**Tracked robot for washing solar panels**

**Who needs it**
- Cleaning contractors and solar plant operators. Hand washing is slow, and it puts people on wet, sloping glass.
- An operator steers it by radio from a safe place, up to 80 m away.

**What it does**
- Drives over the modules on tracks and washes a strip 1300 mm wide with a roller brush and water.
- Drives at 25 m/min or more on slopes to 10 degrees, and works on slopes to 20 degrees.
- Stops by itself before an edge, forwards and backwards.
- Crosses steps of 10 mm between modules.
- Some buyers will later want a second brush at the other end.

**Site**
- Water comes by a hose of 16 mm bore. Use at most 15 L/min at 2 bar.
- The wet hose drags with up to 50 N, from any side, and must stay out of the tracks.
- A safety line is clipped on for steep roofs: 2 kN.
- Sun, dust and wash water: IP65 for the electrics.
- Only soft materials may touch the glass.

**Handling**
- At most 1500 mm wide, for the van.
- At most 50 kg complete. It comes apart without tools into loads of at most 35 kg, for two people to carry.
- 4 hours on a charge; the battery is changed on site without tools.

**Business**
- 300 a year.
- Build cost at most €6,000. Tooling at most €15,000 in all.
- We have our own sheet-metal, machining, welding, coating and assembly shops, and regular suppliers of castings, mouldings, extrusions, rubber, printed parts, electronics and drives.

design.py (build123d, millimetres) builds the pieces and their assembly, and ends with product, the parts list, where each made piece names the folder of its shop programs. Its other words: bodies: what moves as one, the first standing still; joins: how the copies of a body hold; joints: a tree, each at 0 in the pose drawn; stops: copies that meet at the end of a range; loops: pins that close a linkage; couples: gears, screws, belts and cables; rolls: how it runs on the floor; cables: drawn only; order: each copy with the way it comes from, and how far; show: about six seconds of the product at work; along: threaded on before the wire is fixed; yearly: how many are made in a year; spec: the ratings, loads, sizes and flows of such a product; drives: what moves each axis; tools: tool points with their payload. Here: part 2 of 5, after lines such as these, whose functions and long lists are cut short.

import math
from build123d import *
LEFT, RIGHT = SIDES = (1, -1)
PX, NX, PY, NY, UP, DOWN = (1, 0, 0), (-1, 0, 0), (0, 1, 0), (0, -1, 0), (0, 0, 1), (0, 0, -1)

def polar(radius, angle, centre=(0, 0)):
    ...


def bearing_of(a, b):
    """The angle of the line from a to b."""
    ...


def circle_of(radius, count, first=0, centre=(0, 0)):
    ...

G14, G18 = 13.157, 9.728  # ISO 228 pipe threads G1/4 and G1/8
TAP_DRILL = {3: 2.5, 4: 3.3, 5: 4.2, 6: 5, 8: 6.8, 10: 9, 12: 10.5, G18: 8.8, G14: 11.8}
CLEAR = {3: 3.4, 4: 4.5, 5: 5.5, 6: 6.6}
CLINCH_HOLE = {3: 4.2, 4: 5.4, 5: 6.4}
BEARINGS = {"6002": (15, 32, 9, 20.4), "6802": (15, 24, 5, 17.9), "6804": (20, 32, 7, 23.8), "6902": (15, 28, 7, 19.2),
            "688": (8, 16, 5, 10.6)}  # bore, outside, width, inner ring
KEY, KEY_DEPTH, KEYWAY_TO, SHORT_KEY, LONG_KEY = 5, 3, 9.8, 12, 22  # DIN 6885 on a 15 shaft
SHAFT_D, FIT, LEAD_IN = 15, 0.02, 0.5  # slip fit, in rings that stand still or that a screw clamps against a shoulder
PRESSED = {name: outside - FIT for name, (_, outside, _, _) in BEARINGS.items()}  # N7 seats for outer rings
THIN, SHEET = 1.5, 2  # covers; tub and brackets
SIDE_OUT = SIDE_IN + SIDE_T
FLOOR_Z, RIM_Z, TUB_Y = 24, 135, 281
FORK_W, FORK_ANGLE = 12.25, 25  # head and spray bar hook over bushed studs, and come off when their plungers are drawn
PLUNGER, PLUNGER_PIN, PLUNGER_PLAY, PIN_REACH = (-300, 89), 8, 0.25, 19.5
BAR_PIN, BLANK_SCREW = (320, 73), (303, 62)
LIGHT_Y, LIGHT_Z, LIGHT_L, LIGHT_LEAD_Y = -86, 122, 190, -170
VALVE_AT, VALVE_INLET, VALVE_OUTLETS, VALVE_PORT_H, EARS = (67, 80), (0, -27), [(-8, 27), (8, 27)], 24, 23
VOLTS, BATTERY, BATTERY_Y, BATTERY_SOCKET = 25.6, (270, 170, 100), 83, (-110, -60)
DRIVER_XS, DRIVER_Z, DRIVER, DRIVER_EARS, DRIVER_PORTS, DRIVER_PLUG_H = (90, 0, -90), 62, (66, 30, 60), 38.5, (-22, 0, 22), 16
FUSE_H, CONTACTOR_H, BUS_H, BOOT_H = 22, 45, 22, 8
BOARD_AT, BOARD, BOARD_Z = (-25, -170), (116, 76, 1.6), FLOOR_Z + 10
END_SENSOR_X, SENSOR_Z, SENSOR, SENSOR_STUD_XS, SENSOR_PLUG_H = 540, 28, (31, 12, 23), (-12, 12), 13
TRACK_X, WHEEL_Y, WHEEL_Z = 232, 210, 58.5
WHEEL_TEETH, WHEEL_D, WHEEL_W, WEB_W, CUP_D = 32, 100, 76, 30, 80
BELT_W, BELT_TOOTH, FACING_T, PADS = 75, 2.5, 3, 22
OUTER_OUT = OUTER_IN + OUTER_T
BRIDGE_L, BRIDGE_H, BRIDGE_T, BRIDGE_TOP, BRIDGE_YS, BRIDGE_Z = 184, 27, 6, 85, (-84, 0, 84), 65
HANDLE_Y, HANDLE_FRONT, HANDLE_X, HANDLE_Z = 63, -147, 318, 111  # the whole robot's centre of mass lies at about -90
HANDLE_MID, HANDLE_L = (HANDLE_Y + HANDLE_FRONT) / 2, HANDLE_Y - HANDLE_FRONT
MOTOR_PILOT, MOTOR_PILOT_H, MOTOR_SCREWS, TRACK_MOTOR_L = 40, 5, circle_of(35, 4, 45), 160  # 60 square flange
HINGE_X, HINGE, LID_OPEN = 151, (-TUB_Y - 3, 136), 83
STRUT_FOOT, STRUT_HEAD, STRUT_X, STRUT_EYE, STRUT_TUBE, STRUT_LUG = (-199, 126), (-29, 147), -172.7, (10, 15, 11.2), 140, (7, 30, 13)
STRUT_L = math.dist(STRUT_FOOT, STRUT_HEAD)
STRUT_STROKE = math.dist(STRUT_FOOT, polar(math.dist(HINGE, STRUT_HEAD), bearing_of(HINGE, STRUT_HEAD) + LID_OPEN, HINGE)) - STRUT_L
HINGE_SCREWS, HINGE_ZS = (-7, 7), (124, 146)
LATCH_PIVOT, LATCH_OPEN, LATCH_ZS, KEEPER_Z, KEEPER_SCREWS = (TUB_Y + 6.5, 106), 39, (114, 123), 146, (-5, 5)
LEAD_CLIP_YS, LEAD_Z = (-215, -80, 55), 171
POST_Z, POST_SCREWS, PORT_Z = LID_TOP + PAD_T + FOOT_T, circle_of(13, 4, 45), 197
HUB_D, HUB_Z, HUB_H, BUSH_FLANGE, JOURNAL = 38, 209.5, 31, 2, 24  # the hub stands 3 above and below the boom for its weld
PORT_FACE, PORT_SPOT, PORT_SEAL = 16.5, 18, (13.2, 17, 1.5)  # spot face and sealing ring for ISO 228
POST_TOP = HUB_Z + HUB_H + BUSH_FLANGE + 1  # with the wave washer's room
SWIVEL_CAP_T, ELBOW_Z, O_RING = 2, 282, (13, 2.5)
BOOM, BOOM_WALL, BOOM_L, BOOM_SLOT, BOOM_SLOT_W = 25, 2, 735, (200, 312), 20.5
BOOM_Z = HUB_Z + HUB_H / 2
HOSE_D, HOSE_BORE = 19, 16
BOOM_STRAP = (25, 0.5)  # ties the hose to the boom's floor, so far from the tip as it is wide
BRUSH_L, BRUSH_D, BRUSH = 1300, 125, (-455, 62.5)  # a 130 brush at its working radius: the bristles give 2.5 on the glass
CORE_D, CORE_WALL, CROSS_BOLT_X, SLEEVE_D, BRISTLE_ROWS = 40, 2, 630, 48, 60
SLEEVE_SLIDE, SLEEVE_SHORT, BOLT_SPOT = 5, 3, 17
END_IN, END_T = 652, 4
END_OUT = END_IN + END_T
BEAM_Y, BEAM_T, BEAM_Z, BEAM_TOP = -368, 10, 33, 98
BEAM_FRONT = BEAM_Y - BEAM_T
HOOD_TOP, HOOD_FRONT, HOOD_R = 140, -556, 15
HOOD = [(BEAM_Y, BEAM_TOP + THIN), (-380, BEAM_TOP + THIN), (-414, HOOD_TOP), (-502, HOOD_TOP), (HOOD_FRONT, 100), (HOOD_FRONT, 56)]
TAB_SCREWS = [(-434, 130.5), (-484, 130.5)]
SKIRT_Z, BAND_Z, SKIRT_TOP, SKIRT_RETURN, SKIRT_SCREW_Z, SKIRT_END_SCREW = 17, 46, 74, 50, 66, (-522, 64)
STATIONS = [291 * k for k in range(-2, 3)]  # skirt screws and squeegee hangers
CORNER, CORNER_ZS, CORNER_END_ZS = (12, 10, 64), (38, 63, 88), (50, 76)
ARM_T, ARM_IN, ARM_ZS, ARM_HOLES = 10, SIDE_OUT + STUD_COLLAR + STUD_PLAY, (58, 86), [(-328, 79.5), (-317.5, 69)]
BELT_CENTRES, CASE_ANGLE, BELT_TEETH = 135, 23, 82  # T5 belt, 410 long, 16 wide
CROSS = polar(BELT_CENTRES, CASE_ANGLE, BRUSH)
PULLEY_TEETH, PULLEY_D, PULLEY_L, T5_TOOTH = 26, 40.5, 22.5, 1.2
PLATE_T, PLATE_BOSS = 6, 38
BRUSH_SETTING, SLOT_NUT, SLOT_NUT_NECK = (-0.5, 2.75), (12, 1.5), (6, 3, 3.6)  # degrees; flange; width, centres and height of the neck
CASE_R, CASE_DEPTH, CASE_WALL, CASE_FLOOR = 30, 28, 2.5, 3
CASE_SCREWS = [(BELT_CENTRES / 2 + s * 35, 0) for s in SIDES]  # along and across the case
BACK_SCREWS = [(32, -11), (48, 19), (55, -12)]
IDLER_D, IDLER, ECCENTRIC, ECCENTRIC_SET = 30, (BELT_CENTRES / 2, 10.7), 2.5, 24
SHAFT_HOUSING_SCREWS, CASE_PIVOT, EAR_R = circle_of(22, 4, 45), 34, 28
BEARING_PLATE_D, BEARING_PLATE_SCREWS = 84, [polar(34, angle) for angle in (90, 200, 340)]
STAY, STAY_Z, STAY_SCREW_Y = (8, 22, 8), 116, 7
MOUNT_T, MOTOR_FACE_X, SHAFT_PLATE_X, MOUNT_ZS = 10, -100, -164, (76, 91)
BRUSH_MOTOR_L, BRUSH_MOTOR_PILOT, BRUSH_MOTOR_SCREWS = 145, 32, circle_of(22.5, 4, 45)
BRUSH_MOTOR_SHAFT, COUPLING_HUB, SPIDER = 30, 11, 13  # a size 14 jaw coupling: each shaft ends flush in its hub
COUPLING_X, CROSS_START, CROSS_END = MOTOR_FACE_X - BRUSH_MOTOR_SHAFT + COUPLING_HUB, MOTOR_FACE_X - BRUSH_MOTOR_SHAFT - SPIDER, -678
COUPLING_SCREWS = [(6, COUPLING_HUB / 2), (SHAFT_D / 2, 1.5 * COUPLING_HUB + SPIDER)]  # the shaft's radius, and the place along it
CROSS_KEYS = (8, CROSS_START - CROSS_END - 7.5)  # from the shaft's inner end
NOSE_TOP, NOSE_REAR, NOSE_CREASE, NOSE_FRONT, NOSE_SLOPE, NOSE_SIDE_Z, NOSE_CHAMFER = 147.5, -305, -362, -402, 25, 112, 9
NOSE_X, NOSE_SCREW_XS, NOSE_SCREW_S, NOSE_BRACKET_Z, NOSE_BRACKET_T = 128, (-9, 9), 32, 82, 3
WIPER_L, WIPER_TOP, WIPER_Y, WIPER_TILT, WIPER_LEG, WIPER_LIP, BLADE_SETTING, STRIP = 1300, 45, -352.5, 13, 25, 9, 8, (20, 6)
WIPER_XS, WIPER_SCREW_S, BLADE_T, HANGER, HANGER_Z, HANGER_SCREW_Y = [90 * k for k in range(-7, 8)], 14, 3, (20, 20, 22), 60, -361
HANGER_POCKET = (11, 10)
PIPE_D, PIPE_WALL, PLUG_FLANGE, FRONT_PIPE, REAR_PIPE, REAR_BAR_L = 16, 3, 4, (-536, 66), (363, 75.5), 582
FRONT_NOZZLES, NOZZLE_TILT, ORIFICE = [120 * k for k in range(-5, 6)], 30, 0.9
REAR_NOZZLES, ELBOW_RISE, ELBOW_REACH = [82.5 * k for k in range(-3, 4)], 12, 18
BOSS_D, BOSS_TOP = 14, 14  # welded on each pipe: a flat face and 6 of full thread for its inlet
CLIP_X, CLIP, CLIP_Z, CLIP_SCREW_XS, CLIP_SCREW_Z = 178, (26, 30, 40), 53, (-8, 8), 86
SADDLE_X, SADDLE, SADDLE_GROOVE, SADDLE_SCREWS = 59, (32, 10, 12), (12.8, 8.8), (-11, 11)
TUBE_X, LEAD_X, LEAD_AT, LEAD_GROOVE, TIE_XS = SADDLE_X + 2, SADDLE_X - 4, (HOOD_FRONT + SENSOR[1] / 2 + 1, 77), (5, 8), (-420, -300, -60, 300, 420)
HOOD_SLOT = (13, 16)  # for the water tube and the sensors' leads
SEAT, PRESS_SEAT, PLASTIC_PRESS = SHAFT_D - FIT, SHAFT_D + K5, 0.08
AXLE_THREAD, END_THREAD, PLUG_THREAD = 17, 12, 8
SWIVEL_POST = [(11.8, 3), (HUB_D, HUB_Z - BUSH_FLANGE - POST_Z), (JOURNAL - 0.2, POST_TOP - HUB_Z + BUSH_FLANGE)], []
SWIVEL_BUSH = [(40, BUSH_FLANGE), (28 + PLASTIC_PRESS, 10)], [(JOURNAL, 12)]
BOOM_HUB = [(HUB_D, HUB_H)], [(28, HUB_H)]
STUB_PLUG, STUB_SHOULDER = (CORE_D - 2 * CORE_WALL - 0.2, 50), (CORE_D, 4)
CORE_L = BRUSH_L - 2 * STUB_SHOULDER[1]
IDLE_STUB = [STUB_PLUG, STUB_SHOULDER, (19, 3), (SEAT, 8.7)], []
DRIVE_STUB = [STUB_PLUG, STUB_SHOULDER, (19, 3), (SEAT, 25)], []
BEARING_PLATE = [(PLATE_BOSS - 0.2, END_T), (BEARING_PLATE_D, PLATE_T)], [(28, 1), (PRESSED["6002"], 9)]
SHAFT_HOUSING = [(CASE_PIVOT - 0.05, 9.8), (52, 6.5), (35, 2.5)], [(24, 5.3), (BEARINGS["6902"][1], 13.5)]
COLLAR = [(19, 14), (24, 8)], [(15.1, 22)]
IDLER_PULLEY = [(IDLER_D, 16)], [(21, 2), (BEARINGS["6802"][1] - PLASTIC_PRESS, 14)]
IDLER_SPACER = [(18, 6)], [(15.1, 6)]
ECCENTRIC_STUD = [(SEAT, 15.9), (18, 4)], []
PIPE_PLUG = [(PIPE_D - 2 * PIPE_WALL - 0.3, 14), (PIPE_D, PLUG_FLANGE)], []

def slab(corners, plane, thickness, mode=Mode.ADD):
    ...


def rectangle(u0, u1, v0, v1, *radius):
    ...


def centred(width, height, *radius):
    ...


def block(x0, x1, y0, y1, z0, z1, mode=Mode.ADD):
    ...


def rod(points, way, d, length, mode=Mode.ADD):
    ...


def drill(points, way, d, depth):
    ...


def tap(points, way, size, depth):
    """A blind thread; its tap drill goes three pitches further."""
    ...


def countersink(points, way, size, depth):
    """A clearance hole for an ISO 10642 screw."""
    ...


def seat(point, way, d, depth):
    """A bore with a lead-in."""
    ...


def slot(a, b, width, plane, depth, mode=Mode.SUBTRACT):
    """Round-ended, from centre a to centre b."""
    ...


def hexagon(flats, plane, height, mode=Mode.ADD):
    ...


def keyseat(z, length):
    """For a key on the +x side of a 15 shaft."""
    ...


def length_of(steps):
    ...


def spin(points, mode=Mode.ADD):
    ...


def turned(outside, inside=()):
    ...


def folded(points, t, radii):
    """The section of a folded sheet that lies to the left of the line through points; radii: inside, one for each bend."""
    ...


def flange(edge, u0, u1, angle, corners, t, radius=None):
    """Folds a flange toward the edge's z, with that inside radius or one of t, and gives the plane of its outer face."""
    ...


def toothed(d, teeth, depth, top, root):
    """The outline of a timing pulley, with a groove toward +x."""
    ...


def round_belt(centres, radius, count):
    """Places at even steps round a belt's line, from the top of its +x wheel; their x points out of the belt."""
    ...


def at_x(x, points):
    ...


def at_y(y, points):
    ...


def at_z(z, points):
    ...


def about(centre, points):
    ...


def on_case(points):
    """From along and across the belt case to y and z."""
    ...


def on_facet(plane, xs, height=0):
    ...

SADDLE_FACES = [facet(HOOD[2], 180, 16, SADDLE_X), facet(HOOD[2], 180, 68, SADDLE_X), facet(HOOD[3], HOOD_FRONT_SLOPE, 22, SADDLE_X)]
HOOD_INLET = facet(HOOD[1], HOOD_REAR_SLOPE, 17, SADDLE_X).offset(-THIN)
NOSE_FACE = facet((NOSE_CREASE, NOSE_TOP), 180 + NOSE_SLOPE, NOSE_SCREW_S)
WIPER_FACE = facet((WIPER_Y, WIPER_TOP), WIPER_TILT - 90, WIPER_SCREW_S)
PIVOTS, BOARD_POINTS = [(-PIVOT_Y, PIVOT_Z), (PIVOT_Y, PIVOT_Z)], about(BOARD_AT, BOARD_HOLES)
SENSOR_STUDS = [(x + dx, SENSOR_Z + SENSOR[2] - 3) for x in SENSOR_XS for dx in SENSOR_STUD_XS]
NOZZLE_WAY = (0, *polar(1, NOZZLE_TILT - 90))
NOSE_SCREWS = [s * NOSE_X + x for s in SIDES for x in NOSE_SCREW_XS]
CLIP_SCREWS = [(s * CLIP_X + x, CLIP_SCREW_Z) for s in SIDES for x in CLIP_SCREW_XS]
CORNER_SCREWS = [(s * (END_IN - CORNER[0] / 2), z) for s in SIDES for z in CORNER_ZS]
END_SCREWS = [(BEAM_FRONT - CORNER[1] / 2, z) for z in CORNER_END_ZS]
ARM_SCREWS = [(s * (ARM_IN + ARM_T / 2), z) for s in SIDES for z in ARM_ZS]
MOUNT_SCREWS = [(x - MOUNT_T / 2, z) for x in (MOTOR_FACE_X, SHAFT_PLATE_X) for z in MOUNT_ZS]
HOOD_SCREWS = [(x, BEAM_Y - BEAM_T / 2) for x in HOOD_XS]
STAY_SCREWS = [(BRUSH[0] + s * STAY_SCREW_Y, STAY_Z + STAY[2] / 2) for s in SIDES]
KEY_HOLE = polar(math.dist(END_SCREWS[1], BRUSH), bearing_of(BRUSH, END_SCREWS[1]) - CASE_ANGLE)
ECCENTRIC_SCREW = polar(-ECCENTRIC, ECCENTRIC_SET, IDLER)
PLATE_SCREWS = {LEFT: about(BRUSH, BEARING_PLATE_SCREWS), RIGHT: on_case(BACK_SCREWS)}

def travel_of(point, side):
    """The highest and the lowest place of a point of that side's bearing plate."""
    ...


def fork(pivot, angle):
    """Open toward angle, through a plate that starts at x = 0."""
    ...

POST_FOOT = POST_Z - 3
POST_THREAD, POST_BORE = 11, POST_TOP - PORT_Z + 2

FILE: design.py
def make_swivel_post():  # G1/4 on top for the union, and in front for the tube
    top, port = (0, 0, POST_TOP - POST_FOOT), (0, -PORT_FACE, PORT_Z - POST_FOOT)
    with BuildPart() as part:
        turned(*SWIVEL_POST)
        drill([top], DOWN, G14, POST_THREAD)
        drill([top], DOWN, TAP_DRILL[G14], POST_BORE)
        drill([port], NY, PORT_SPOT, HUB_D / 2 - PORT_FACE)
        tap([port], PY, G14, POST_THREAD - 2)
        tap(at_z(3, POST_SCREWS), UP, 4, 7.2)
    return part.part


def make_swivel_bush():
    with BuildPart() as part:
        turned(*SWIVEL_BUSH)
    return part.part


def make_swivel_cap():  # clamped by the union, it presses the wave washer; its bore is the groove of the O-ring between union and post
    with BuildPart() as part:
        rod([(0, 0, 0)], UP, HUB_D, SWIVEL_CAP_T)
        drill([(0, 0, 0)], UP, 19.2, SWIVEL_CAP_T)
        drill(at_z(0, circle_of(14.5, 2)), UP, 4, SWIVEL_CAP_T)
    return part.part


def make_boom_hub():
    with BuildPart() as part:
        turned(*BOOM_HUB)
    return part.part


def make_boom():
    with BuildPart() as part:
        slab(centred(BOOM, BOOM), Plane.XZ.offset(-BOOM_L), BOOM_L - 14)
        slab(centred(BOOM - 2 * BOOM_WALL, BOOM - 2 * BOOM_WALL), Plane.XZ.offset(-BOOM_L), BOOM_L, Mode.SUBTRACT)
        drill([(0, 0, -BOOM / 2)], UP, HUB_D, BOOM)
        slot((0, BOOM_SLOT[0] + BOOM_SLOT_W / 2), (0, BOOM_SLOT[1] - BOOM_SLOT_W / 2), BOOM_SLOT_W, Plane.XY.offset(BOOM / 2 - BOOM_WALL), BOOM_WALL)
        for side in SIDES:  # slits for the hose's strap
            block(side * 9, side * (BOOM / 2 - BOOM_WALL), BOOM_L - 1.5 * BOOM_STRAP[0] - 0.5, BOOM_L - BOOM_STRAP[0] / 2 + 0.5, -BOOM / 2, BOOM_WALL - BOOM / 2, Mode.SUBTRACT)
    return part.part


# ================================================================ Head
def make_beam():
    with BuildPart() as part:
        block(-END_IN, END_IN, BEAM_FRONT, BEAM_Y, BEAM_Z, BEAM_TOP)
        drill(at_y(BEAM_Y, CORNER_SCREWS), NY, CLEAR[4], BEAM_T)
        drill(at_y(BEAM_Y, ARM_SCREWS), NY, CLEAR[6], BEAM_T)
        drill(at_y(BEAM_Y, MOUNT_SCREWS), NY, CLEAR[5], BEAM_T)
        drill([(x, BEAM_Y, HANGER_Z) for x in STATIONS], NY, 5, BEAM_T)
        drill([(x, BEAM_Y, NOSE_BRACKET_Z) for x in NOSE_SCREWS], NY, 4, BEAM_T)
        tap(at_z(BEAM_TOP, HOOD_SCREWS), DOWN, 4, 10)
    return part.part


def make_hood():
    front, rear = TAB_SCREWS[1][0] - 7, TAB_SCREWS[0][0] + 7
    with BuildPart() as part:
        slab(folded(HOOD, THIN, [THIN, HOOD_R, HOOD_R, 3]), Plane.YZ.offset(-END_IN), 2 * END_IN)
        for side in SIDES:
            block(side * (END_IN - 2 * THIN), side * END_IN, front - THIN, rear + THIN, HOOD_TOP - THIN, HOOD_TOP, Mode.SUBTRACT)
            edge = Plane((side * (END_IN - 2 * THIN), (front + rear) / 2, HOOD_TOP), (0, side, 0), DOWN)
            half = (rear - front) / 2
            flange(edge, -half, half, 90, rectangle(-half, half, 0, 13), THIN)
            drill(at_x(side * END_IN, TAB_SCREWS), (-side, 0, 0), CLINCH_HOLE[4], THIN)
        drill(at_z(BEAM_TOP, HOOD_SCREWS), UP, CLEAR[4], THIN)
        drill([(x, HOOD_FRONT, SKIRT_SCREW_Z) for x in STATIONS], PY, CLINCH_HOLE[4], THIN)
        drill(at_y(HOOD_FRONT, CLIP_SCREWS), PY, CLEAR[4], THIN)
        for face in SADDLE_FACES:
            drill(on_facet(face, SADDLE_SCREWS), -face.z_dir, CLEAR[4], THIN)
        slot((0, -HOOD_SLOT[0] / 2), (0, HOOD_SLOT[0] / 2), HOOD_SLOT[1], HOOD_INLET, THIN)
    return part.part


def end_plate(side):
    """Its inner face lies at x = 0."""
    face, inward, outward = side * END_T, (-side, 0, 0), (side, 0, 0)
    plane, (neck, centres, _) = Plane.YZ.offset(min(0, face)), SLOT_NUT_NECK
    with BuildPart() as part:
        slab([(BEAM_Y, BEAM_Z, 2), (*HOOD[0], 2), (*HOOD[1], 2), (*HOOD[2], HOOD_R + THIN), (*HOOD[3], HOOD_R + THIN), (*HOOD[4], 3 + THIN),
              (HOOD_FRONT, SKIRT_TOP + 4), (HOOD_FRONT + THIN, SKIRT_TOP + 1), (HOOD_FRONT + THIN, BEAM_Z, 2)], plane, END_T)
        if side == LEFT:
            drill(at_x(0, STAY_SCREWS), outward, 3, END_T)
        else:
            slot(on_case([(BELT_CENTRES / 2, 0)])[0], CROSS, 2 * EAR_R, plane, END_T, Mode.ADD)  # an ear behind the belt case carries the cross shaft
            drill([(0, *CROSS)], outward, CASE_PIVOT + 0.2, END_T)
            drill(at_x(0, on_case(about((BELT_CENTRES, 0), SHAFT_HOUSING_SCREWS))), outward, 3, END_T)
        slot(*travel_of(BRUSH, side), PLATE_BOSS, plane, END_T)
        for high, low in [travel_of(point, side) for point in PLATE_SCREWS[side]]:
            slot(polar(-centres / 2, bearing_of(high, low), high), polar(centres / 2, bearing_of(high, low), low), neck + 0.3, plane, END_T)
        drill([(0, *FRONT_PIPE)], outward, CLEAR[5], END_T)
        drill([(0, *SKIRT_END_SCREW)], outward, 4, END_T)
        countersink(at_x(face, END_SCREWS + TAB_SCREWS), inward, 4, END_T)
    return part.part


def make_left_end_plate():
    return end_plate(LEFT)


def make_right_end_plate():
    return end_plate(RIGHT)


def make_corner_block():
    w, t, h = CORNER
    with BuildPart() as part:
        slab(centred(w, t), Plane.XY, h)
        drill([(0, t / 2, z - BEAM_Z) for z in CORNER_ZS], NY, 4, t)
        drill([(w / 2, 0, z - BEAM_Z) for z in CORNER_END_ZS], NX, 4, w)
    return part.part


def make_skirt():
    x, y = END_OUT + THIN, HOOD_FRONT - THIN
    with BuildPart() as part:
        slab(folded([(-x, y + SKIRT_RETURN), (-x, y), (x, y), (x, y + SKIRT_RETURN)], THIN, [THIN] * 2), Plane.XY.offset(SKIRT_Z), SKIRT_TOP - SKIRT_Z)
        drill([(u, y, SKIRT_SCREW_Z) for u in STATIONS], PY, CLEAR[4], THIN)
        drill(at_y(y, SENSOR_STUDS), PY, 3, THIN)  # for flush studs
        for side in SIDES:
            drill([(side * x, *FRONT_PIPE)], (-side, 0, 0), CLEAR[5], THIN)
            drill([(side * x, *SKIRT_END_SCREW)], (-side, 0, 0), CLEAR[4], THIN)
    return part.part


def make_skirt_band():  # clamps the skirt's upper half, round both corners
    x, y, end = END_OUT + 2 * THIN, HOOD_FRONT - 2 * THIN, HOOD_FRONT - THIN + SKIRT_RETURN
    with BuildPart() as part:
        slab(folded([(-x, end), (-x, y), (x, y), (x, end)], THIN, [2 * THIN] * 2), Plane.XY.offset(BAND_Z), SKIRT_TOP - BAND_Z)
        drill([(u, y, SKIRT_SCREW_Z) for u in STATIONS], PY, CLEAR[4], THIN)
        for side in SIDES:
            drill([(side * x, *FRONT_PIPE)], (-side, 0, 0), 10.5, THIN)  # round the head of the pipe's screw
            drill([(side * x, *SKIRT_END_SCREW)], (-side, 0, 0), CLEAR[4], THIN)
    return part.part


def make_head_arm():
    with BuildPart() as part:
        slab([(BEAM_Y, 48), (-326, 48), (-322, 52), (-285, 52, 10), (-285, 106, 8), (-311, 106, 4), (-317, BEAM_TOP, 5), (BEAM_Y, BEAM_TOP)], Plane.YZ, ARM_T)
        fork(PIVOTS[0], -FORK_ANGLE)
        drill(at_x(0, ARM_HOLES), PX, 5.5, ARM_T)
        drill([(0, -BLANK_SCREW[0], BLANK_SCREW[1])], PX, 6, ARM_T)
        drill([(0, *PLUNGER)], PX, 12, ARM_T)
        tap([(ARM_T / 2, BEAM_Y, z) for z in ARM_ZS], PY, 6, 12)
    return part.part


def shaft_mount(radius):
    """A plate that stands on the beam and reaches round the cross shaft."""
    y, z = CROSS
    slab([(BEAM_Y, 68), (BEAM_Y + 20, 68, 8), (y + radius, z - radius + 8, 20), (y + radius, z + radius, radius - 4),
          (y - radius, z + radius, 12), (BEAM_Y, BEAM_TOP + 4, 4)], Plane.YZ, MOUNT_T)
    tap([(MOUNT_T / 2, BEAM_Y, h) for h in MOUNT_ZS], PY, 5, 11.5)


def make_motor_plate():
    with BuildPart() as part:
        shaft_mount(27)
        seat((MOUNT_T, *CROSS), NX, BRUSH_MOTOR_PILOT, MOUNT_T)
        drill(at_x(0, about(CROSS, BRUSH_MOTOR_SCREWS)), PX, CLEAR[5], MOUNT_T)
    return part.part


def make_shaft_plate():
    with BuildPart() as part:
        shaft_mount(22)
        seat((0, *CROSS), PX, *BEARINGS["6902"][1:3])
        drill([(0, *CROSS)], PX, 24, MOUNT_T)
    return part.part


def nose_line(y, below=0):
    return y, NOSE_TOP - below / math.cos(math.radians(NOSE_SLOPE)) - (NOSE_CREASE - y) * math.tan(math.radians(NOSE_SLOPE))


def make_nose_bracket():
    t, y = NOSE_BRACKET_T, BEAM_Y + NOSE_BRACKET_T
    with BuildPart() as part:
        slab(folded([(y, NOSE_BRACKET_Z - 8), nose_line(y, THIN), nose_line(NOSE_FRONT + 3, THIN)], t, [t]), Plane.YZ.offset(-16), 32)
        drill([(x, y, NOSE_BRACKET_Z) for x in NOSE_SCREW_XS], NY, CLEAR[4], t)
        drill(on_facet(NOSE_FACE, NOSE_SCREW_XS, -THIN), -NOSE_FACE.z_dir, CLINCH_HOLE[4], t)
    return part.part


def make_nose_cover():
    bend = 2 * THIN
    x, top, front, rear = SIDE_OUT - bend, NOSE_TOP - bend, NOSE_CREASE + 2.5, NOSE_REAR - NOSE_CHAMFER - 2.5
    knee = (NOSE_REAR, NOSE_TOP - NOSE_CHAMFER)
    cheek = [(rear, top), (front, top), (front - 3, top - 0.5), nose_line(NOSE_FRONT + 1.5, 1.8), (NOSE_FRONT + 14, NOSE_SIDE_Z), (NOSE_REAR, NOSE_SIDE_Z, 3), knee, (rear + 4, top - 0.5)]
    with BuildPart() as part:
        slab(folded([(NOSE_REAR, knee[1] - 8), knee, (NOSE_REAR - NOSE_CHAMFER, NOSE_TOP), (NOSE_CREASE, NOSE_TOP), nose_line(NOSE_FRONT)], THIN, [THIN] * 3), Plane.YZ.offset(-x), 2 * x)
        for side in SIDES:
            span = sorted((side * front, side * rear))
            flange(Plane((side * x, 0, NOSE_TOP), (0, side, 0), DOWN), *span, 90, [(side * y, top - z, *r) for y, z, *r in cheek], THIN)
        slot(CROSS, (CROSS[0], CROSS[1] - 20), 21, Plane.YZ.offset(-SIDE_OUT), THIN)
        drill(on_facet(NOSE_FACE, NOSE_SCREWS), -NOSE_FACE.z_dir, CLEAR[4], THIN)
    return part.part


def make_cross_shaft():  # its bearings are pressed on against the collars; the shoulders of plate and housing lie outside them, with 0.5 of end float
    length = CROSS_START - CROSS_END
    with BuildPart() as part:
        turned([(PRESS_SEAT, length)])
        for z in CROSS_KEYS:
            keyseat(z, SHORT_KEY)
        tap([(0, 0, length)], DOWN, 6, END_THREAD)
    return part.part


def make_shaft_collar():
    with BuildPart() as part:
        turned(*COLLAR)
        drill([(12, 0, 18)], NX, 4, 6)
    return part.part


def make_shaft_housing():  # its spigot passes through the end plate, and the back plate swings on it
    with BuildPart() as part:
        turned(*SHAFT_HOUSING)
        drill(at_z(0, SHAFT_HOUSING_SCREWS), UP, CLEAR[3], length_of(SHAFT_HOUSING[0]))
    return part.part


def make_back_plate():
    """x runs from the brush to the cross shaft; the face toward the belt lies at z = 0."""
    with BuildPart() as part:
        slot((0, 0), (BELT_CENTRES, 0), 2 * CASE_R, Plane.XY, PLATE_T, Mode.ADD)
        rod([(0, 0, PLATE_T)], UP, BEARING_PLATE[0][0][0], END_T)
        seat((0, 0, 0), UP, PRESSED["6002"], 9)
        drill([(0, 0, 0)], UP, 28, PLATE_T + END_T)
        seat((BELT_CENTRES, 0, 0), UP, CASE_PIVOT, PLATE_T)
        drill([(*KEY_HOLE, 0)], UP, 10, PLATE_T)  # reaches the end plate's screw
        drill(at_z(0, CASE_SCREWS), UP, 3, PLATE_T)
        drill([(*ECCENTRIC_SCREW, 0)], UP, 4, PLATE_T)
        countersink(at_z(0, BACK_SCREWS), UP, 4, PLATE_T)
    return part.part


def make_belt_case():
    """Its rim lies at z = 0."""
    with BuildPart() as part:
        slot((0, 0), (BELT_CENTRES, 0), 2 * CASE_R, Plane.XY.offset(-CASE_DEPTH), CASE_DEPTH, Mode.ADD)
        chamfer(part.faces().sort_by(Axis.Z)[0].edges(), 1)
        slot((0, 0), (BELT_CENTRES, 0), 2 * (CASE_R - CASE_WALL), Plane.XY.offset(CASE_FLOOR - CASE_DEPTH), CASE_DEPTH)
        countersink(at_z(-CASE_DEPTH, CASE_SCREWS), UP, 3, CASE_FLOOR)
    return part.part


def make_tension_wheel():
    with BuildPart() as part:
        turned(*IDLER_PULLEY)
    return part.part


def make_eccentric_stud():  # turned about its screw by a pin in its head
    with BuildPart() as part:
        turned(*ECCENTRIC_STUD)
        drill([(-ECCENTRIC, 0, 0)], UP, CLEAR[4], length_of(ECCENTRIC_STUD[0]))
        drill([(4, 0, 0)], UP, 3, length_of(ECCENTRIC_STUD[0]))
    return part.part


def make_idler_spacer():
    with BuildPart() as part:
        turned(*IDLER_SPACER)
    return part.part


def make_bearing_plate():
    with BuildPart() as part:
        turned(*BEARING_PLATE)
        block(-BEARING_PLATE_D, BEARING_PLATE_D, -BEARING_PLATE_D, BEAM_Z - BRUSH[1] - 2, END_T, END_T + PLATE_T, Mode.SUBTRACT)
        countersink(at_z(END_T + PLATE_T, BEARING_PLATE_SCREWS), DOWN, 4, PLATE_T)
    return part.part


def make_stay_block():  # its set screw jacks the slackened bearing plate down as the bristles wear, and levels the brush
    w, length, h = STAY
    with BuildPart() as part:
        block(0, w, -length / 2, length / 2, 0, h)
        drill([(w, s * STAY_SCREW_Y, h / 2) for s in SIDES], NX, CLEAR[3], w)
        drill([(w / 2, 0, h)], DOWN, 4, h)
    return part.part

def make_brush_core():
    with BuildPart() as part:
        rod([(0, 0, -CORE_L / 2)], UP, CORE_D, CORE_L)
        drill([(0, 0, -CORE_L / 2)], UP, CORE_D - 2 * CORE_WALL, CORE_L)
        drill([(0, CORE_D / 2, s * CROSS_BOLT_X) for s in SIDES], NY, CLEAR[6], CORE_D)
    return part.part


STUB_X = CORE_L / 2 - STUB_PLUG[1]
STUB_KEY_Z = -CROSS_START + CROSS_KEYS[1] - STUB_X


def stub(steps, size):
    """Bonded into the core, up to its shoulder, with the cross bolt lining up the holes. The end screw clamps its bearing's ring, which slides off for a new sleeve."""
    turned(*steps)
    drill([(0, CORE_D / 2, CROSS_BOLT_X - STUB_X)], NY, CLEAR[6], CORE_D)
    tap([(0, 0, length_of(steps[0]))], DOWN, size, END_THREAD)


def make_idle_stub():
    with BuildPart() as part:
        stub(IDLE_STUB, 8)
    return part.part


def make_drive_stub():
    with BuildPart() as part:
        stub(DRIVE_STUB, 6)
        keyseat(STUB_KEY_Z, SHORT_KEY)
    return part.part


def make_squeegee_holder():
    corner = (WIPER_Y, WIPER_TOP)
    heel = polar(WIPER_LEG, WIPER_TILT - 90, corner)
    with BuildPart() as part:
        slab(folded([polar(-WIPER_LIP, WIPER_TILT, heel), heel, corner, (BEAM_Y + 0.5, WIPER_TOP)], SHEET, [SHEET] * 2), Plane.YZ.offset(-WIPER_L / 2), WIPER_L)
        drill([(x, HANGER_SCREW_Y, WIPER_TOP) for x in STATIONS], DOWN, CLEAR[4], SHEET)
        drill(on_facet(WIPER_FACE, WIPER_XS), -WIPER_FACE.z_dir, CLINCH_HOLE[4], SHEET)
    return part.part


def make_squeegee_blade():
    """y runs down the blade from the line of its screws."""
    with BuildPart() as part:
        slab(rectangle(-WIPER_L / 2, WIPER_L / 2, 1 - WIPER_SCREW_S, WIPER_TOP / math.cos(math.radians(WIPER_TILT)) - WIPER_SCREW_S), Plane.XY, BLADE_T)
        for x in WIPER_XS:
            slot((x, -BLADE_SETTING), (x, 1), CLEAR[4], Plane.XY, BLADE_T)
    return part.part


STRIP_SECTION = [(s * u, v) for s in SIDES for u, v in [(STRIP[0] / 2, 0), (STRIP[0] / 2, STRIP[1]), (STRIP[0] / 2 - SHEET, STRIP[1]), (STRIP[0] / 2 - SHEET, SHEET)][::s]]


def make_clamp_strip():
    with BuildPart() as part:
        slab(STRIP_SECTION, Plane.YZ.offset(-WIPER_L / 2), WIPER_L)
        drill([(x, 0, 0) for x in WIPER_XS], UP, CLEAR[4], SHEET)
    return part.part


def make_hanger():
    w, length, h = HANGER
    with BuildPart() as part:
        block(-w / 2, w / 2, 0, length, 0, h)
        drill([(0, 0, HANGER_Z - WIPER_TOP)], PY, CLEAR[5], length)
        drill([(0, length, HANGER_Z - WIPER_TOP)], NY, *HANGER_POCKET)
        tap([(0, HANGER_SCREW_Y - BEAM_Y, 0)], UP, 4, 7.2)
        drill([(0, HANGER_SCREW_Y - BEAM_Y, 0)], UP, TAP_DRILL[4], HANGER_Z - WIPER_TOP)
    return part.part


def spray_pipe(length, nozzles, aim, inlet):
    """Along x; nozzles M6 toward aim, the inlet on top."""
    rod([(-length / 2, 0, 0)], PX, PIPE_D, length)
    drill([(-length / 2, 0, 0)], PX, PIPE_D - 2 * PIPE_WALL, length)
    drill([(x, 0, 0) for x in nozzles], aim, 6, PIPE_D / 2)
    drill([(inlet, 0, 0)], UP, TAP_DRILL[G18], PIPE_D / 2)


def make_nozzle_pipe():
    with BuildPart() as part:
        spray_pipe(2 * (END_IN - PLUG_FLANGE), FRONT_NOZZLES, NOZZLE_WAY, TUBE_X)
    return part.part


def make_spray_bar():
    with BuildPart() as part:
        spray_pipe(REAR_BAR_L - 2 * PLUG_FLANGE, REAR_NOZZLES, DOWN, 0)
    return part.part


def make_inlet_boss():  # it stands on a pipe whose axis is x, and is tapped G1/8 after welding
    with BuildPart() as part:
        rod([(0, 0, 0)], UP, BOSS_D, BOSS_TOP)
        drill([(-BOSS_D, 0, 0)], PX, PIPE_D, 2 * BOSS_D)
        drill([(0, 0, 0)], UP, G18, BOSS_TOP)
    return part.part


def make_pipe_plug():
    with BuildPart() as part:
        turned(*PIPE_PLUG)
        tap([(0, 0, length_of(PIPE_PLUG[0]))], DOWN, 5, PLUG_THREAD)
    return part.part


def make_pipe_clip():  # holds the nozzle pipe and a sensor lead
    (w, length, h), front, lead = CLIP, HOOD_FRONT + THIN, LEAD_AT[1] - CLIP_Z
    with BuildPart() as part:
        block(-w / 2, w / 2, 0, length, 0, h)
        drill([(-w / 2, FRONT_PIPE[0] - front, FRONT_PIPE[1] - CLIP_Z)], PX, PIPE_D + 0.25, w)
        block(-w / 2, w / 2, 0, LEAD_GROOVE[1], lead - LEAD_GROOVE[0] / 2, lead + LEAD_GROOVE[0] / 2, Mode.SUBTRACT)
        tap([(x, 0, CLIP_SCREW_Z - CLIP_Z) for x in CLIP_SCREW_XS], PY, 4, 10)
    return part.part


def make_saddle():  # holds the 8 water tube and the sensors' two leads under the hood
    w, length, h = SADDLE
    with BuildPart() as part:
        slab(rectangle(-w / 2, w / 2, -h, 0), Plane.XZ.offset(-length / 2), length)
        block(-SADDLE_GROOVE[0] / 2, SADDLE_GROOVE[0] / 2, -length / 2, length / 2, -SADDLE_GROOVE[1], 0, Mode.SUBTRACT)
        drill([(x, 0, 0) for x in SADDLE_SCREWS], DOWN, 4, h)
    return part.part


def make_bar_bracket():
    y, z = REAR_PIPE
    with BuildPart() as part:
        slab([(310, 60, 6), (322, 48), (350, 48, 8), (354, z - 14, 4), (y + 12, z - 14, 8), (y + 12, z + 12, 10), (326, 93, 12), (310, 82, 6)], Plane.YZ, ARM_T)
        fork(PIVOTS[1], 180 + FORK_ANGLE)
        drill([(0, 328.5, 83.5)], PX, 5.5, ARM_T)
        drill([(0, *BAR_PIN)], PX, 10, ARM_T)
        drill([(0, y, z)], PX, PIPE_D + 0.25, ARM_T)
        drill([(ARM_T / 2, y, z - 14)], UP, 5, 8)
    return part.part


# ================================================================ Bought parts, to their catalogue sizes
def shank(d, length):
    return [(0, -length), (0.38 * d, -length), (d / 2, 0.12 * d - length)]


def socket(d, top, flats):
    hexagon(flats, Plane.XY.offset(top - 0.35 * d), 0.35 * d, Mode.SUBTRACT)


def cap_screw(d, length):  # ISO 4762
    r = {3: 5.5, 4: 7, 5: 8.5, 6: 10}[d] / 2
    with BuildPart() as part:
        spin([*shank(d, length), (d / 2, 0), (r, 0), (r, 0.9 * d), (r - 0.1 * d, d), (0, d)])
        socket(d, d, 0.8 * d)
    return part.part


def button_screw(d, length):  # ISO 7380
    r, h = {3: 5.7, 4: 7.6, 5: 9.5, 6: 10.5}[d] / 2, 0.55 * d
    with BuildPart() as part:
        spin([*shank(d, length), (d / 2, 0), (r, 0), (r, 0.15 * h), (0.8 * r, 0.7 * h, 0.6 * d), (0.42 * r, h), (0, h)])
        socket(d, h, 0.6 * d)
    return part.part


def flat_screw(d, length):  # ISO 10642
    with BuildPart() as part:
        spin([*shank(d, length), (d / 2, -0.62 * d), (1.12 * d, 0), (0, 0)])
        socket(d, 0, 0.6 * d)
    return part.part


def hex_bolt(d, length):  # ISO 4017
    with BuildPart() as part:
        spin([*shank(d, length), (d / 2, 0), (0, 0)])
        hexagon({6: 10, 8: 13}[d], Plane.XY, {6: 4, 8: 5.3}[d])
    return part.part


def set_screw(d, length):  # ISO 4026
    with BuildPart() as part:
        spin([*shank(d, length), (d / 2, 0), (0, 0)])
        socket(d, 0, d / 2)
    return part.part


def tapping_screw(d, length):
    with BuildPart() as part:
        spin([(0, -length), (0.3, -length), (d / 2, 0.8 * d - length), (d / 2, 0), (2.75, 0), (2.75, 1.4), (1.8, 2.4), (0, 2.4)])
    return part.part


def nut(d, flats, height):
    with BuildPart() as part:
        hexagon(flats, Plane.XY, height)
        drill([(0, 0, 0)], UP, d, height)
    return part.part


def make_flange_lock_nut():  # DIN 6926 M6
    with BuildPart() as part:
        spin([(0, 0), (7.1, 0), (7.1, 1.1), (4.9, 2.1), (4.9, 9), (0, 9)])
        hexagon(10, Plane.XY, 6.5)
        drill([(0, 0, 0)], UP, 6, 9)
    return part.part


def ring(bore, outside, height):
    with BuildPart() as part:
        spin(rectangle(bore / 2, outside / 2, 0, height))
    return part.part


def clinch_nut(d):
    r, h = {3: (3.15, 1.5), 4: (3.95, 2), 5: (4.35, 2)}[d]
    with BuildPart() as part:
        spin([(d / 2, -0.9), (CLINCH_HOLE[d] / 2, -0.9), (CLINCH_HOLE[d] / 2, 0), (r, 0), (r, h), (d / 2, h)])
    return part.part


def pin(d, length):
    """A dowel, or a flush clinch stud."""
    with BuildPart() as part:
        turned([(d, length)])
    return part.part


def make_board_standoff():
    with BuildPart() as part:
        rod([(0, 0, 0)], UP, CLINCH_HOLE[3], BOARD_Z - FLOOR_Z)
        drill([(0, 0, BOARD_Z - FLOOR_Z)], DOWN, 3, 6)
    return part.part


def make_thumb_screw():  # DIN 464 M4 x 10
    with BuildPart() as part:
        spin([*shank(4, 10), (2, 0), (4, 0), (4, 6), (8, 6, 0.5), (8, 9.5, 0.5), (0, 9.5)])
    return part.part


def make_slot_nut():
    (side, t), (neck, centres, height) = SLOT_NUT, SLOT_NUT_NECK
    with BuildPart() as part:
        slab(centred(side, side, 2), Plane.XY.offset(-t), t)
        slot((-centres / 2, 0), (centres / 2, 0), neck, Plane.XY, height, Mode.ADD)
        drill([(0, 0, -t)], UP, 4, t + height)
    return part.part


def make_o_ring():
    with BuildPart() as part:
        Torus((G14 + O_RING[1]) / 2, O_RING[1] / 2)
    return part.part


def standoff(d, flats, length, stud):
    with BuildPart() as part:
        hexagon(flats, Plane.XY, length)
        rod([(0, 0, 0)], DOWN, d, stud)
        drill([(0, 0, length)], DOWN, d, 10)
    return part.part


def inner_ring(name):
    bore, _, width, land = BEARINGS[name]
    return ring(bore, land, width)


def outer_ring(name):
    _, outside, width, land = BEARINGS[name]
    with BuildPart() as part:
        turned([(outside, width)], [(land + 0.6, width)])
    return part.part


def key(length):
    with BuildPart() as part:
        slot((0, (KEY - length) / 2), (0, (length - KEY) / 2), KEY - FIT, Plane.YZ.offset(SHAFT_D / 2 - KEY_DEPTH), KEY, Mode.ADD)
    return part.part


def make_shaft_seal():
    with BuildPart() as part:
        spin([(14, 0), (16, 0), (16, 7), (11.6, 7), (11, 2.5), (11, 2), (12.5, 2), (13, 5.5), (14, 5.5)])
    return part.part


def belt_tooth(sunk, height, tip, root):
    """About the pitch line, with x toward the belt's back; sunk: where the pulley's rim lies."""
    return (sunk - height, -tip / 2), (sunk + 0.2, -root / 2), (sunk + 0.2, root / 2), (sunk - height, tip / 2)


def make_track_belt():
    pitch_r = 10 * WHEEL_TEETH / 2 / math.pi
    with BuildPart() as part:
        with BuildSketch():
            SlotCenterToCenter(2 * WHEEL_Y, 2 * (WHEEL_Z - FACING_T))
            SlotCenterToCenter(2 * WHEEL_Y, WHEEL_D, mode=Mode.SUBTRACT)
            with Locations(*round_belt(2 * WHEEL_Y, pitch_r, round(4 * WHEEL_Y / 10) + WHEEL_TEETH)):
                Polygon(*belt_tooth(WHEEL_D / 2 - pitch_r, BELT_TOOTH, 3.4, 5.4), align=None)
        extrude(amount=BELT_W / 2, both=True)
    return part.part


def make_track_facing():  # bonded to the belt and cross-cut into pads
    with BuildPart() as part:
        with BuildSketch():
            SlotCenterToCenter(2 * WHEEL_Y, 2 * WHEEL_Z)
            SlotCenterToCenter(2 * WHEEL_Y, 2 * (WHEEL_Z - FACING_T), mode=Mode.SUBTRACT)
            with Locations(*round_belt(2 * WHEEL_Y, WHEEL_Z, PADS)):
                Rectangle(2 * FACING_T - 1, 2, mode=Mode.SUBTRACT)
        extrude(amount=BELT_W / 2, both=True)
    return part.part


def brush_belt_line(r):
    """At radius r on both pulleys, counter-clockwise from the top of the cross shaft's, and under the tension wheel."""
    back, cross = PULLEY_D / 2 + 1, (BELT_CENTRES, 0)
    wrap = math.degrees(math.asin((back + IDLER_D / 2) / math.dist(IDLER, cross))) - bearing_of((0, 0), IDLER)
    arcs = [(cross, r, 90, wrap), (IDLER, back + IDLER_D / 2 - r, wrap - 90, -2 * wrap), ((0, 0), r, 90 - wrap, 180 + wrap), (cross, r, -90, 180)]
    with BuildLine(mode=Mode.PRIVATE) as line:
        curves = [CenterArc(*arc) for arc in arcs]
        for a, b in zip(curves, curves[1:]):
            Line(a @ 1, b @ 0)
    return line.wire(), curves[0] @ 0


def make_brush_belt():
    pitch_r = 5 * PULLEY_TEETH / 2 / math.pi
    line, top = brush_belt_line(pitch_r)
    steps = [(line.param_at_point(top) + k / BELT_TEETH) % 1 for k in range(BELT_TEETH)]
    turn = -90 if (line % steps[0]).X < 0 else 90
    with BuildPart() as part:
        with BuildSketch():
            add(Face(brush_belt_line(PULLEY_D / 2 + 1)[0]))
            add(Face(brush_belt_line(PULLEY_D / 2)[0]), mode=Mode.SUBTRACT)
            with Locations(*[Location(line @ s, bearing_of((0, 0), tuple(line % s)) + turn) for s in steps]):
                Polygon(*belt_tooth(PULLEY_D / 2 - pitch_r, T5_TOOTH, 1.7, 2.7), align=None)
        extrude(amount=8, both=True)
    return part.part


def make_pulley():  # 26 T5 with flanges, bored 15 with a keyway
    with BuildPart() as part:
        turned([(19, 1.5), (46, 1.5)])
        slab(toothed(PULLEY_D, PULLEY_TEETH, T5_TOOTH + 0.1, 3.2, 2), Plane.XY.offset(3), PULLEY_L - 4.5)
        rod([(0, 0, PULLEY_L)], DOWN, 46, 1.5)
        drill([(0, 0, 0)], UP, SHAFT_D, PULLEY_L)
        drill([(0, 0, PULLEY_L)], DOWN, 24, 6)
        block(0, KEYWAY_TO, -KEY / 2, KEY / 2, 0, PULLEY_L, Mode.SUBTRACT)
    return part.part


def make_coupling():  # two hubs, bored 12 and 15 with keyways, and the spider between them
    with BuildPart() as part:
        turned([(30, COUPLING_HUB), (29, SPIDER), (30, COUPLING_HUB)], [(12, COUPLING_HUB), (10, SPIDER), (SHAFT_D, COUPLING_HUB)])
        block(0, 7.8, -2, 2, 0, COUPLING_HUB, Mode.SUBTRACT)
        block(0, KEYWAY_TO, -KEY / 2, KEY / 2, COUPLING_HUB + SPIDER, 2 * COUPLING_HUB + SPIDER, Mode.SUBTRACT)
        drill([(0, 0, z) for _, z in COUPLING_SCREWS], NX, 4, 15)
    return part.part


def make_track_motor():  # planetary gearbox, motor and brake; its flange lies at z = 0
    with BuildPart() as part:
        slab(centred(60, 60, 4), Plane.XY.offset(-14), 14)
        rod([(0, 0, -14)], DOWN, 58, 42)
        slab(centred(58, 58, 9), Plane.XY.offset(-135), 79)
        rod([(0, 0, -135)], DOWN, 52, TRACK_MOTOR_L - 135)
        rod([(0, 0, 0)], UP, MOTOR_PILOT - 0.03, MOTOR_PILOT_H)
        rod([(0, 29, -120)], PY, 14, 8)
        drill([(0, 0, MOTOR_PILOT_H)], DOWN, 17.1, 20 + MOTOR_PILOT_H)
        drill(at_z(0, MOTOR_SCREWS), DOWN, 5, 12)
    return part.part


def make_brush_motor():
    with BuildPart() as part:
        spin([(0, 3), (BRUSH_MOTOR_PILOT / 2 - FIT, 3), (BRUSH_MOTOR_PILOT / 2 - FIT, 0), (28, 0), (28, -50), (26, -50), (26, -54), (28, -54), (28, -BRUSH_MOTOR_L, 3), (0, -BRUSH_MOTOR_L)])
        rod([(0, -26, -128)], NY, 14, 8)
        drill([(0, 0, 3)], DOWN, 17.1, 23)
        drill(at_z(0, BRUSH_MOTOR_SCREWS), DOWN, 5, 10)
    return part.part


def motor_output(shoulder, length, key_from, key_to):
    """A 12 shaft with its 4 key."""
    with BuildPart() as part:
        spin([(0, -19.9), (8.5, -19.9), (8.5, shoulder), (6 - FIT, shoulder), (6 - FIT, length - 0.5), (5.5, length), (0, length)])
        slot((0, key_from + 2), (0, key_to - 2), 4 - FIT, Plane.YZ.offset(4), 3.5, Mode.ADD)
    return part.part


def make_bristle_sleeve():  # rows of nylon tufts on a sleeve
    rows = [(SLEEVE_D / 2, -2), (BRUSH_D / 2, -1.3), (BRUSH_D / 2, 1.3), (SLEEVE_D / 2, 2)]
    with BuildPart() as part:
        slab([polar(r, 360 * k / BRISTLE_ROWS + a) for k in range(BRISTLE_ROWS) for r, a in rows], Plane.XY.offset(-BRUSH_L / 2), BRUSH_L)
        drill([(0, 0, -BRUSH_L / 2)], UP, CORE_D + 0.2, BRUSH_L)
        drill([(0, 0, -BRUSH_L / 2)], UP, SLEEVE_D + 1, SLEEVE_SHORT)
        drill([(0, BRUSH_D / 2, CROSS_BOLT_X)], NY, CLEAR[6], BRUSH_D)
        ends = [(-CROSS_BOLT_X + s * SLEEVE_SLIDE, 0) for s in SIDES]  # the lock nut at this end is only run up to touch
        for side in SIDES:
            middle = Plane((0, 0, 0), UP, (0, side, 0))
            drill([(0, side * (SLEEVE_D / 2 - 1), CROSS_BOLT_X)], middle.z_dir, BOLT_SPOT, BRUSH_D / 2)
            slot(*ends, CLEAR[6], middle, SLEEVE_D / 2)
            slot(*ends, BOLT_SPOT, middle.offset(SLEEVE_D / 2 - 1), BRUSH_D / 2)
    return part.part


def make_handle():
    x, y, z = HANDLE_X - OUTER_OUT, HANDLE_L / 2, HANDLE_Z - BRIDGE_Z
    with BuildPart() as part:
        with BuildLine() as path:
            FilletPolyline((4.5, -y, 9), (x, -y, z), (x, y, z), (4.5, y, 9), radius=9)
        with BuildSketch(Plane(path.line @ 0, z_dir=path.line % 0)):
            Circle(5)
        sweep()
        for side in SIDES:
            slab(rectangle(side * y - 6.5, side * y + 6.5, -11, 13, 3), Plane.YZ, 4)
            block(0, 8, side * y - 5.5, side * y + 5.5, 6, 13)
        drill([(0, s * y, 0) for s in SIDES], PX, CLEAR[5], 4)
    return part.part


def make_battery():  # its carrying handle lies folded
    with BuildPart() as part:
        slab(centred(*BATTERY[:2]), Plane.XY, BATTERY[2])
        fillet(part.edges(), 4)
        slab(rectangle(-62, 62, -45, 6, 6), Plane.XY.offset(BATTERY[2]), 8)
        slab(rectangle(-52, 52, -33, 12, 4), Plane.XY.offset(BATTERY[2]), 8, Mode.SUBTRACT)
        slab(about(BATTERY_SOCKET, centred(22, 12)), Plane.XY.offset(BATTERY[2] - 10), 10, Mode.SUBTRACT)
    return part.part


def make_battery_plug():
    with BuildPart() as part:
        block(-11.02, 11.02, -6.02, 6.02, -10, 0)
        slab(rectangle(-13, 13, -16, 9, 3), Plane.XY, 19)
    return part.part


def ears():
    slab(centred(2 * EARS + 10, 14, 4), Plane.XY, 3)
    drill([(s * EARS, 0, 0) for s in SIDES], UP, CLEAR[4], 3)


def eared(width, length, height, terminals, fuses=()):
    """A sealed unit on a foot with two ears; on top its stud terminals, each under a rubber boot, and the caps of its blade fuses."""
    with BuildPart() as part:
        ears()
        slab(centred(width, length, 3), Plane.XY, height)
        with Locations(*at_z(height, terminals)):
            Cone(6, 4, BOOT_H, align=(Align.CENTER, Align.CENTER, Align.MIN))
        for place in fuses:
            slab(about(place, centred(7, 21)), Plane.XY.offset(height), 7)
    return part.part


def make_motor_driver():
    w, t, h = DRIVER
    with BuildPart() as part:
        block(-DRIVER_EARS - 5, DRIVER_EARS + 5, -3, 0, -h / 2, h / 2)
        slab(rectangle(-w / 2, w / 2, -t, -3), Plane.XY.offset(-h / 2), h)
        for x in range(-28, 29, 8):
            block(x - 2, x + 2, -t, 4 - t, -h / 2, h / 2, Mode.SUBTRACT)
        rod([(x, -t / 2, h / 2) for x in DRIVER_PORTS], UP, 11, 5)
        drill([(s * DRIVER_EARS, 0, 0) for s in SIDES], NY, CLEAR[4], 3)
    return part.part


def make_valve():  # its push-in ports face away from its foot: one for the 10 feed, two for 8 tubes
    with BuildPart() as part:
        ears()
        slab(centred(30, 72, 3), Plane.XY, 16)
        slab(centred(30, 30, 5), Plane.XY.offset(16), 38)
        for points, outside, bore in (([VALVE_INLET], 17, 8), (VALVE_OUTLETS, 13, 6)):
            rod(at_z(0, points), UP, outside, VALVE_PORT_H)
            drill(at_z(5, points), UP, bore, VALVE_PORT_H)
        drill([(*VALVE_INLET, 9)], PY, 7, VALVE_OUTLETS[0][1] - VALVE_INLET[1])
        slot(*VALVE_OUTLETS, 6, Plane.XY.offset(5), 8)
    return part.part


def make_edge_sensor():  # it looks down from z = 0; its back lies at y = 0, its M8 plug stands on top
    w, t, h = SENSOR
    with BuildPart() as part:
        block(-w / 2, w / 2, 0, t, 0, h)
        rod([(0, t / 2 + 1, h)], UP, 8, 6)
        drill([(0, t / 2, 0)], UP, 10, 0.5)
        drill([(x, 0, SENSOR_STUDS[0][1] - SENSOR_Z) for x in SENSOR_STUD_XS], PY, 3.2, t)
    return part.part


def make_tee_plug():  # the lead runs through its top, and on to the sensor at the end of the head
    rise = LEAD_AT[1] - SENSOR_Z - SENSOR[2]
    with BuildPart() as part:
        turned([(10, 9), (7, rise - 9)])
        rod([(-10, 0, rise)], PX, 8, 20)
        drill([(-10, 0, rise)], PX, 4.2, 20)
        drill([(0, 0, 0)], UP, 8, 6)
    return part.part


def make_cable_tie():  # round a pipe on the z axis, and a lead that lies toward +x
    reach = math.dist(FRONT_PIPE, LEAD_AT) + 2.2 - PIPE_D / 2
    with BuildPart() as part:
        slot((0, 0), (reach, 0), PIPE_D + 2, Plane.XY, 3.5, Mode.ADD)
        slot((0, 0), (reach, 0), PIPE_D, Plane.XY, 3.5)
    return part.part


def panel_part(thread, below, head, bore=0):
    """Goes through a wall at z = 0 and takes a nut; head: (diameter, length) steps above the wall."""
    with BuildPart() as part:
        turned(head)
        rod([(0, 0, 0)], DOWN, thread, below)
        if bore:
            drill([(0, 0, -below)], UP, bore, below + length_of(head))
    return part.part


def cable_plug(outside, bore, depth):
    """Goes over a socket from z = 0."""
    with BuildPart() as part:
        turned(outside)
        drill([(0, 0, 0)], UP, bore, depth)
    return part.part


def angled_plug(thread, collar, d, height, reach):
    """Its screw collar goes over a socket from z = 0; the lead leaves toward +x."""
    with BuildPart() as part:
        turned([(collar, 10), (d, height - 10 + d / 2)])
        rod([(0, 0, height)], PX, d - 3, reach)
        drill([(0, 0, 0)], UP, thread, 8)
    return part.part


def make_nozzle():
    with BuildPart() as part:
        rod([(0, 0, 0)], DOWN, 6, 4)
        hexagon(10, Plane.XY, 4)
        rod([(0, 0, 4)], UP, 10, 3)
        rod([(0, 0, 7)], UP, 8, 3)
        drill([(0, 0, -4)], UP, 3, 13)
        drill([(0, 0, 9)], UP, ORIFICE, 1)
    return part.part


def fitting(thread, length, body, flats, height, bore, tip=()):
    """Screws in below z = 0; body: round steps up to the hexagon; tip: those beyond it."""
    with BuildPart() as part:
        rod([(0, 0, 0)], DOWN, thread, length)
        z = 0
        for d, step in [*body, (0, height), *tip]:
            if d:
                rod([(0, 0, z)], UP, d, step)
            else:
                hexagon(flats, Plane.XY.offset(z), step)
            z += step
        drill([(0, 0, -length)], UP, bore, length + z)
    return part.part


def make_bar_elbow():
    with BuildPart() as part:
        rod([(0, 0, 0)], DOWN, G18, 5)
        hexagon(13, Plane.XY, 5)
        rod([(0, 0, 5)], UP, 12, ELBOW_RISE - 5)
        rod([(0, -ELBOW_REACH, ELBOW_RISE)], PY, 13, ELBOW_REACH + 7)
        drill([(0, 0, -5)], UP, 6, ELBOW_RISE + 5)
        drill([(0, -ELBOW_REACH, ELBOW_RISE)], PY, 6.5, ELBOW_REACH + 4)
    return part.part


UNION_Z = POST_TOP + SWIVEL_CAP_T


def make_union_body():
    with BuildPart() as part:
        rod([(0, 0, 0)], DOWN, G14, 10)
        rod([(0, 0, 0)], UP, 23, 2)
        hexagon(19, Plane.XY, 9)
        rod([(0, 0, 9)], UP, 21, 17)
        drill([(0, 0, -10)], UP, 8.5, 36)
        drill([(0, 0, 26)], DOWN, 12.06, 16)
        drill([(0, 0, 14)], UP, 16.1, 5.1)
    return part.part


def make_union_elbow():
    z = ELBOW_Z - UNION_Z
    with BuildPart() as part:
        rod([(0, 0, 10.1)], UP, 12, z - 10.1)
        rod([(0, 0, 14.05)], UP, 16, 5)
        rod([(0, -10, z)], PY, 18, 30)
        rod([(0, 20, z)], PY, HOSE_BORE, 24)
        drill([(0, 0, 10.1)], UP, 8.5, z - 10.1)
        drill([(0, -6, z)], PY, 11, 50)
    return part.part


HOSE_PATH = [(20, ELBOW_Z), (203, ELBOW_Z), (290, BOOM_Z), (766, BOOM_Z), (879, 142)]


def make_supply_hose():
    with BuildPart() as part:
        with BuildLine() as path:
            FilletPolyline(*at_x(0, HOSE_PATH), radius=60)
        with BuildSketch(Plane(path.line @ 0, z_dir=path.line % 0)):
            Circle(HOSE_D / 2)
            Circle(HOSE_BORE / 2, mode=Mode.SUBTRACT)
        sweep()
    return part.part


def make_boom_strap():
    """About the hose's axis, which is y; it runs under the boom's floor."""
    width, t = BOOM_STRAP
    with BuildPart() as part:
        for more, mode in ((t, Mode.ADD), (0, Mode.SUBTRACT)):
            r, low = HOSE_D / 2 + more, -BOOM / 2 - more
            slab([(-r, low), (r, low), (r, r, r - 0.1), (-r, r, r - 0.1)], Plane.XZ.offset(-width / 2), width, mode)
    return part.part


def hinge_leaf(upper):
    """About the pin, which lies along x."""
    z = HINGE_ZS[upper] - HINGE[1]
    with BuildPart() as part:
        block(-14, 14, 1, 3, *((3.2, z + 7) if upper else (z - 6, -3.2)))
        for x0, x1 in [(-5.9, 5.9)] if upper else [(-14, -6), (6, 14)]:
            rod([(x0, 0, 0)], PX, 5.8, x1 - x0)
            block(x0, x1, 1, 2.8, *((1, 3.2) if upper else (-3.2, -1)))
        rod([(-6, 0, 0)], PX, 3.06 if upper else 3, 12, Mode.SUBTRACT if upper else Mode.ADD)
        drill([(x, 1, z) for x in HINGE_SCREWS], PY, CLEAR[3], 2)
    return part.part


def make_latch_base():
    """About the lever's pin; the wall lies at y = -6.5."""
    with BuildPart() as part:
        block(-9, 9, -6.5, -1.5, -3, 22)
        rod([(-9, 0, 0)], PX, 4.6, 18)
        rod([(-12, 0, 0)], PX, 2.5, 24)
        drill([(0, -6.5, z - LATCH_PIVOT[1]) for z in LATCH_ZS], PY, 3, 5)
    return part.part


def make_latch_lever():
    with BuildPart() as part:
        slab([(-3.5, -6), (4, -6, 2), (5.5, 24, 60), (4, 49, 3), (-6.2, 49), (-6.2, 48), (-4.5, 47), (2.5, 47), (2.5, 30), (-3.5, 24)], Plane.YZ.offset(-12), 24)
        block(-9.1, 9.1, -4, 2.5, -6, 31, Mode.SUBTRACT)
        for x in (-6, 0, 6):  # flutes along its back
            slab([(3.9, 4), (4.7, 24), (3.9, 42), (7, 42), (7, 4)], Plane.YZ.offset(x - 1), 2, Mode.SUBTRACT)
        drill([(-12, 0, 0)], PX, 2.56, 24)
    return part.part


def make_latch_keeper():
    top = LATCH_PIVOT[1] + 47 - KEEPER_Z
    with BuildPart() as part:
        slab([(0, -4), (2, -4), (2, 3.2), (5, 4.7), (5, top - 1), (3.2, top), (0, top)], Plane.YZ.offset(-10), 20)
        drill([(x, 0, 0) for x in KEEPER_SCREWS], PY, CLEAR[3], 2)
    return part.part


def plunger(thread, pin, reach, flats, body, ring_d):
    """An indexing plunger with a pull ring; its shoulder lies at z = 0."""
    with BuildPart() as part:
        rod([(0, 0, 0)], DOWN, thread, ARM_T - 0.5)
        rod([(0, 0, 0)], DOWN, pin, reach)
        hexagon(flats, Plane.XY, body / 2)
        rod([(0, 0, 0)], UP, 0.75 * flats, body)
        rod([(0, 0, 0)], UP, pin, body + 8)
        with Locations(Location((0, 0, body + 4 + ring_d / 2), (90, 0, 0))):
            Torus(ring_d / 2, 1.2)
    return part.part


def strut_eye(z):
    bore, outside, width = STRUT_EYE
    rod([(-width / 2, 0, z)], PX, outside, width)
    drill([(-width / 2, 0, z)], PX, bore, width)


def make_strut_tube():
    with BuildPart() as part:
        rod([(0, 0, 5.5)], UP, 10, STRUT_TUBE - 5.5)
        drill([(0, 0, STRUT_TUBE - 4)], DOWN, 8, STRUT_STROKE + 8.1)
        drill([(0, 0, STRUT_TUBE)], DOWN, 6.1, 4)
        strut_eye(0)
    return part.part


def make_strut_rod():
    head = STRUT_TUBE - 4.05 - STRUT_STROKE
    with BuildPart() as part:
        rod([(0, 0, head)], DOWN, 7.9, 8)
        rod([(0, 0, head)], UP, 6, STRUT_L - 5.5 - head)
        strut_eye(STRUT_L)
    return part.part


def wave_washer(bore, outside):
    with BuildPart() as part:
        spin([(bore / 2, 0), (outside / 2, -0.7), (outside / 2, -1.2), (bore / 2, -0.5)])
    return part.part


def make_lead_clip():
    with BuildPart() as part:
        block(-8, 8, -8, 8, -1.5, 0)
        block(-4, 4, -4, 4, -8.5, 0)
        drill([(0, -4, LEAD_Z - LID_UNDER)], PY, 5, 8)
    return part.part


def edge_guard(centres, width, t):
    """Lines a slot that runs along y in a sheet from z = 0 to t."""
    ends = (0, -centres / 2), (0, centres / 2)
    with BuildPart() as part:
        for across, z, height in ((width + 4, -1, 1), (width, 0, t), (width + 4, t, 1)):
            slot(*ends, across, Plane.XY.offset(z), height, Mode.ADD)
        slot(*ends, width - 2, Plane.XY.offset(-1), t + 2)
    return part.part


def make_light_strip():
    with BuildPart() as part:
        slab(centred(LIGHT_L, 7, 2), Plane.YZ, 3)
    return part.part


def make_grommet():  # it grips the 10 tube
    with BuildPart() as part:
        spin([(5, -3), (6.5, -3), (6.5, 0), (8, 0), (8, 1.5), (5, 1.5)])
    return part.part
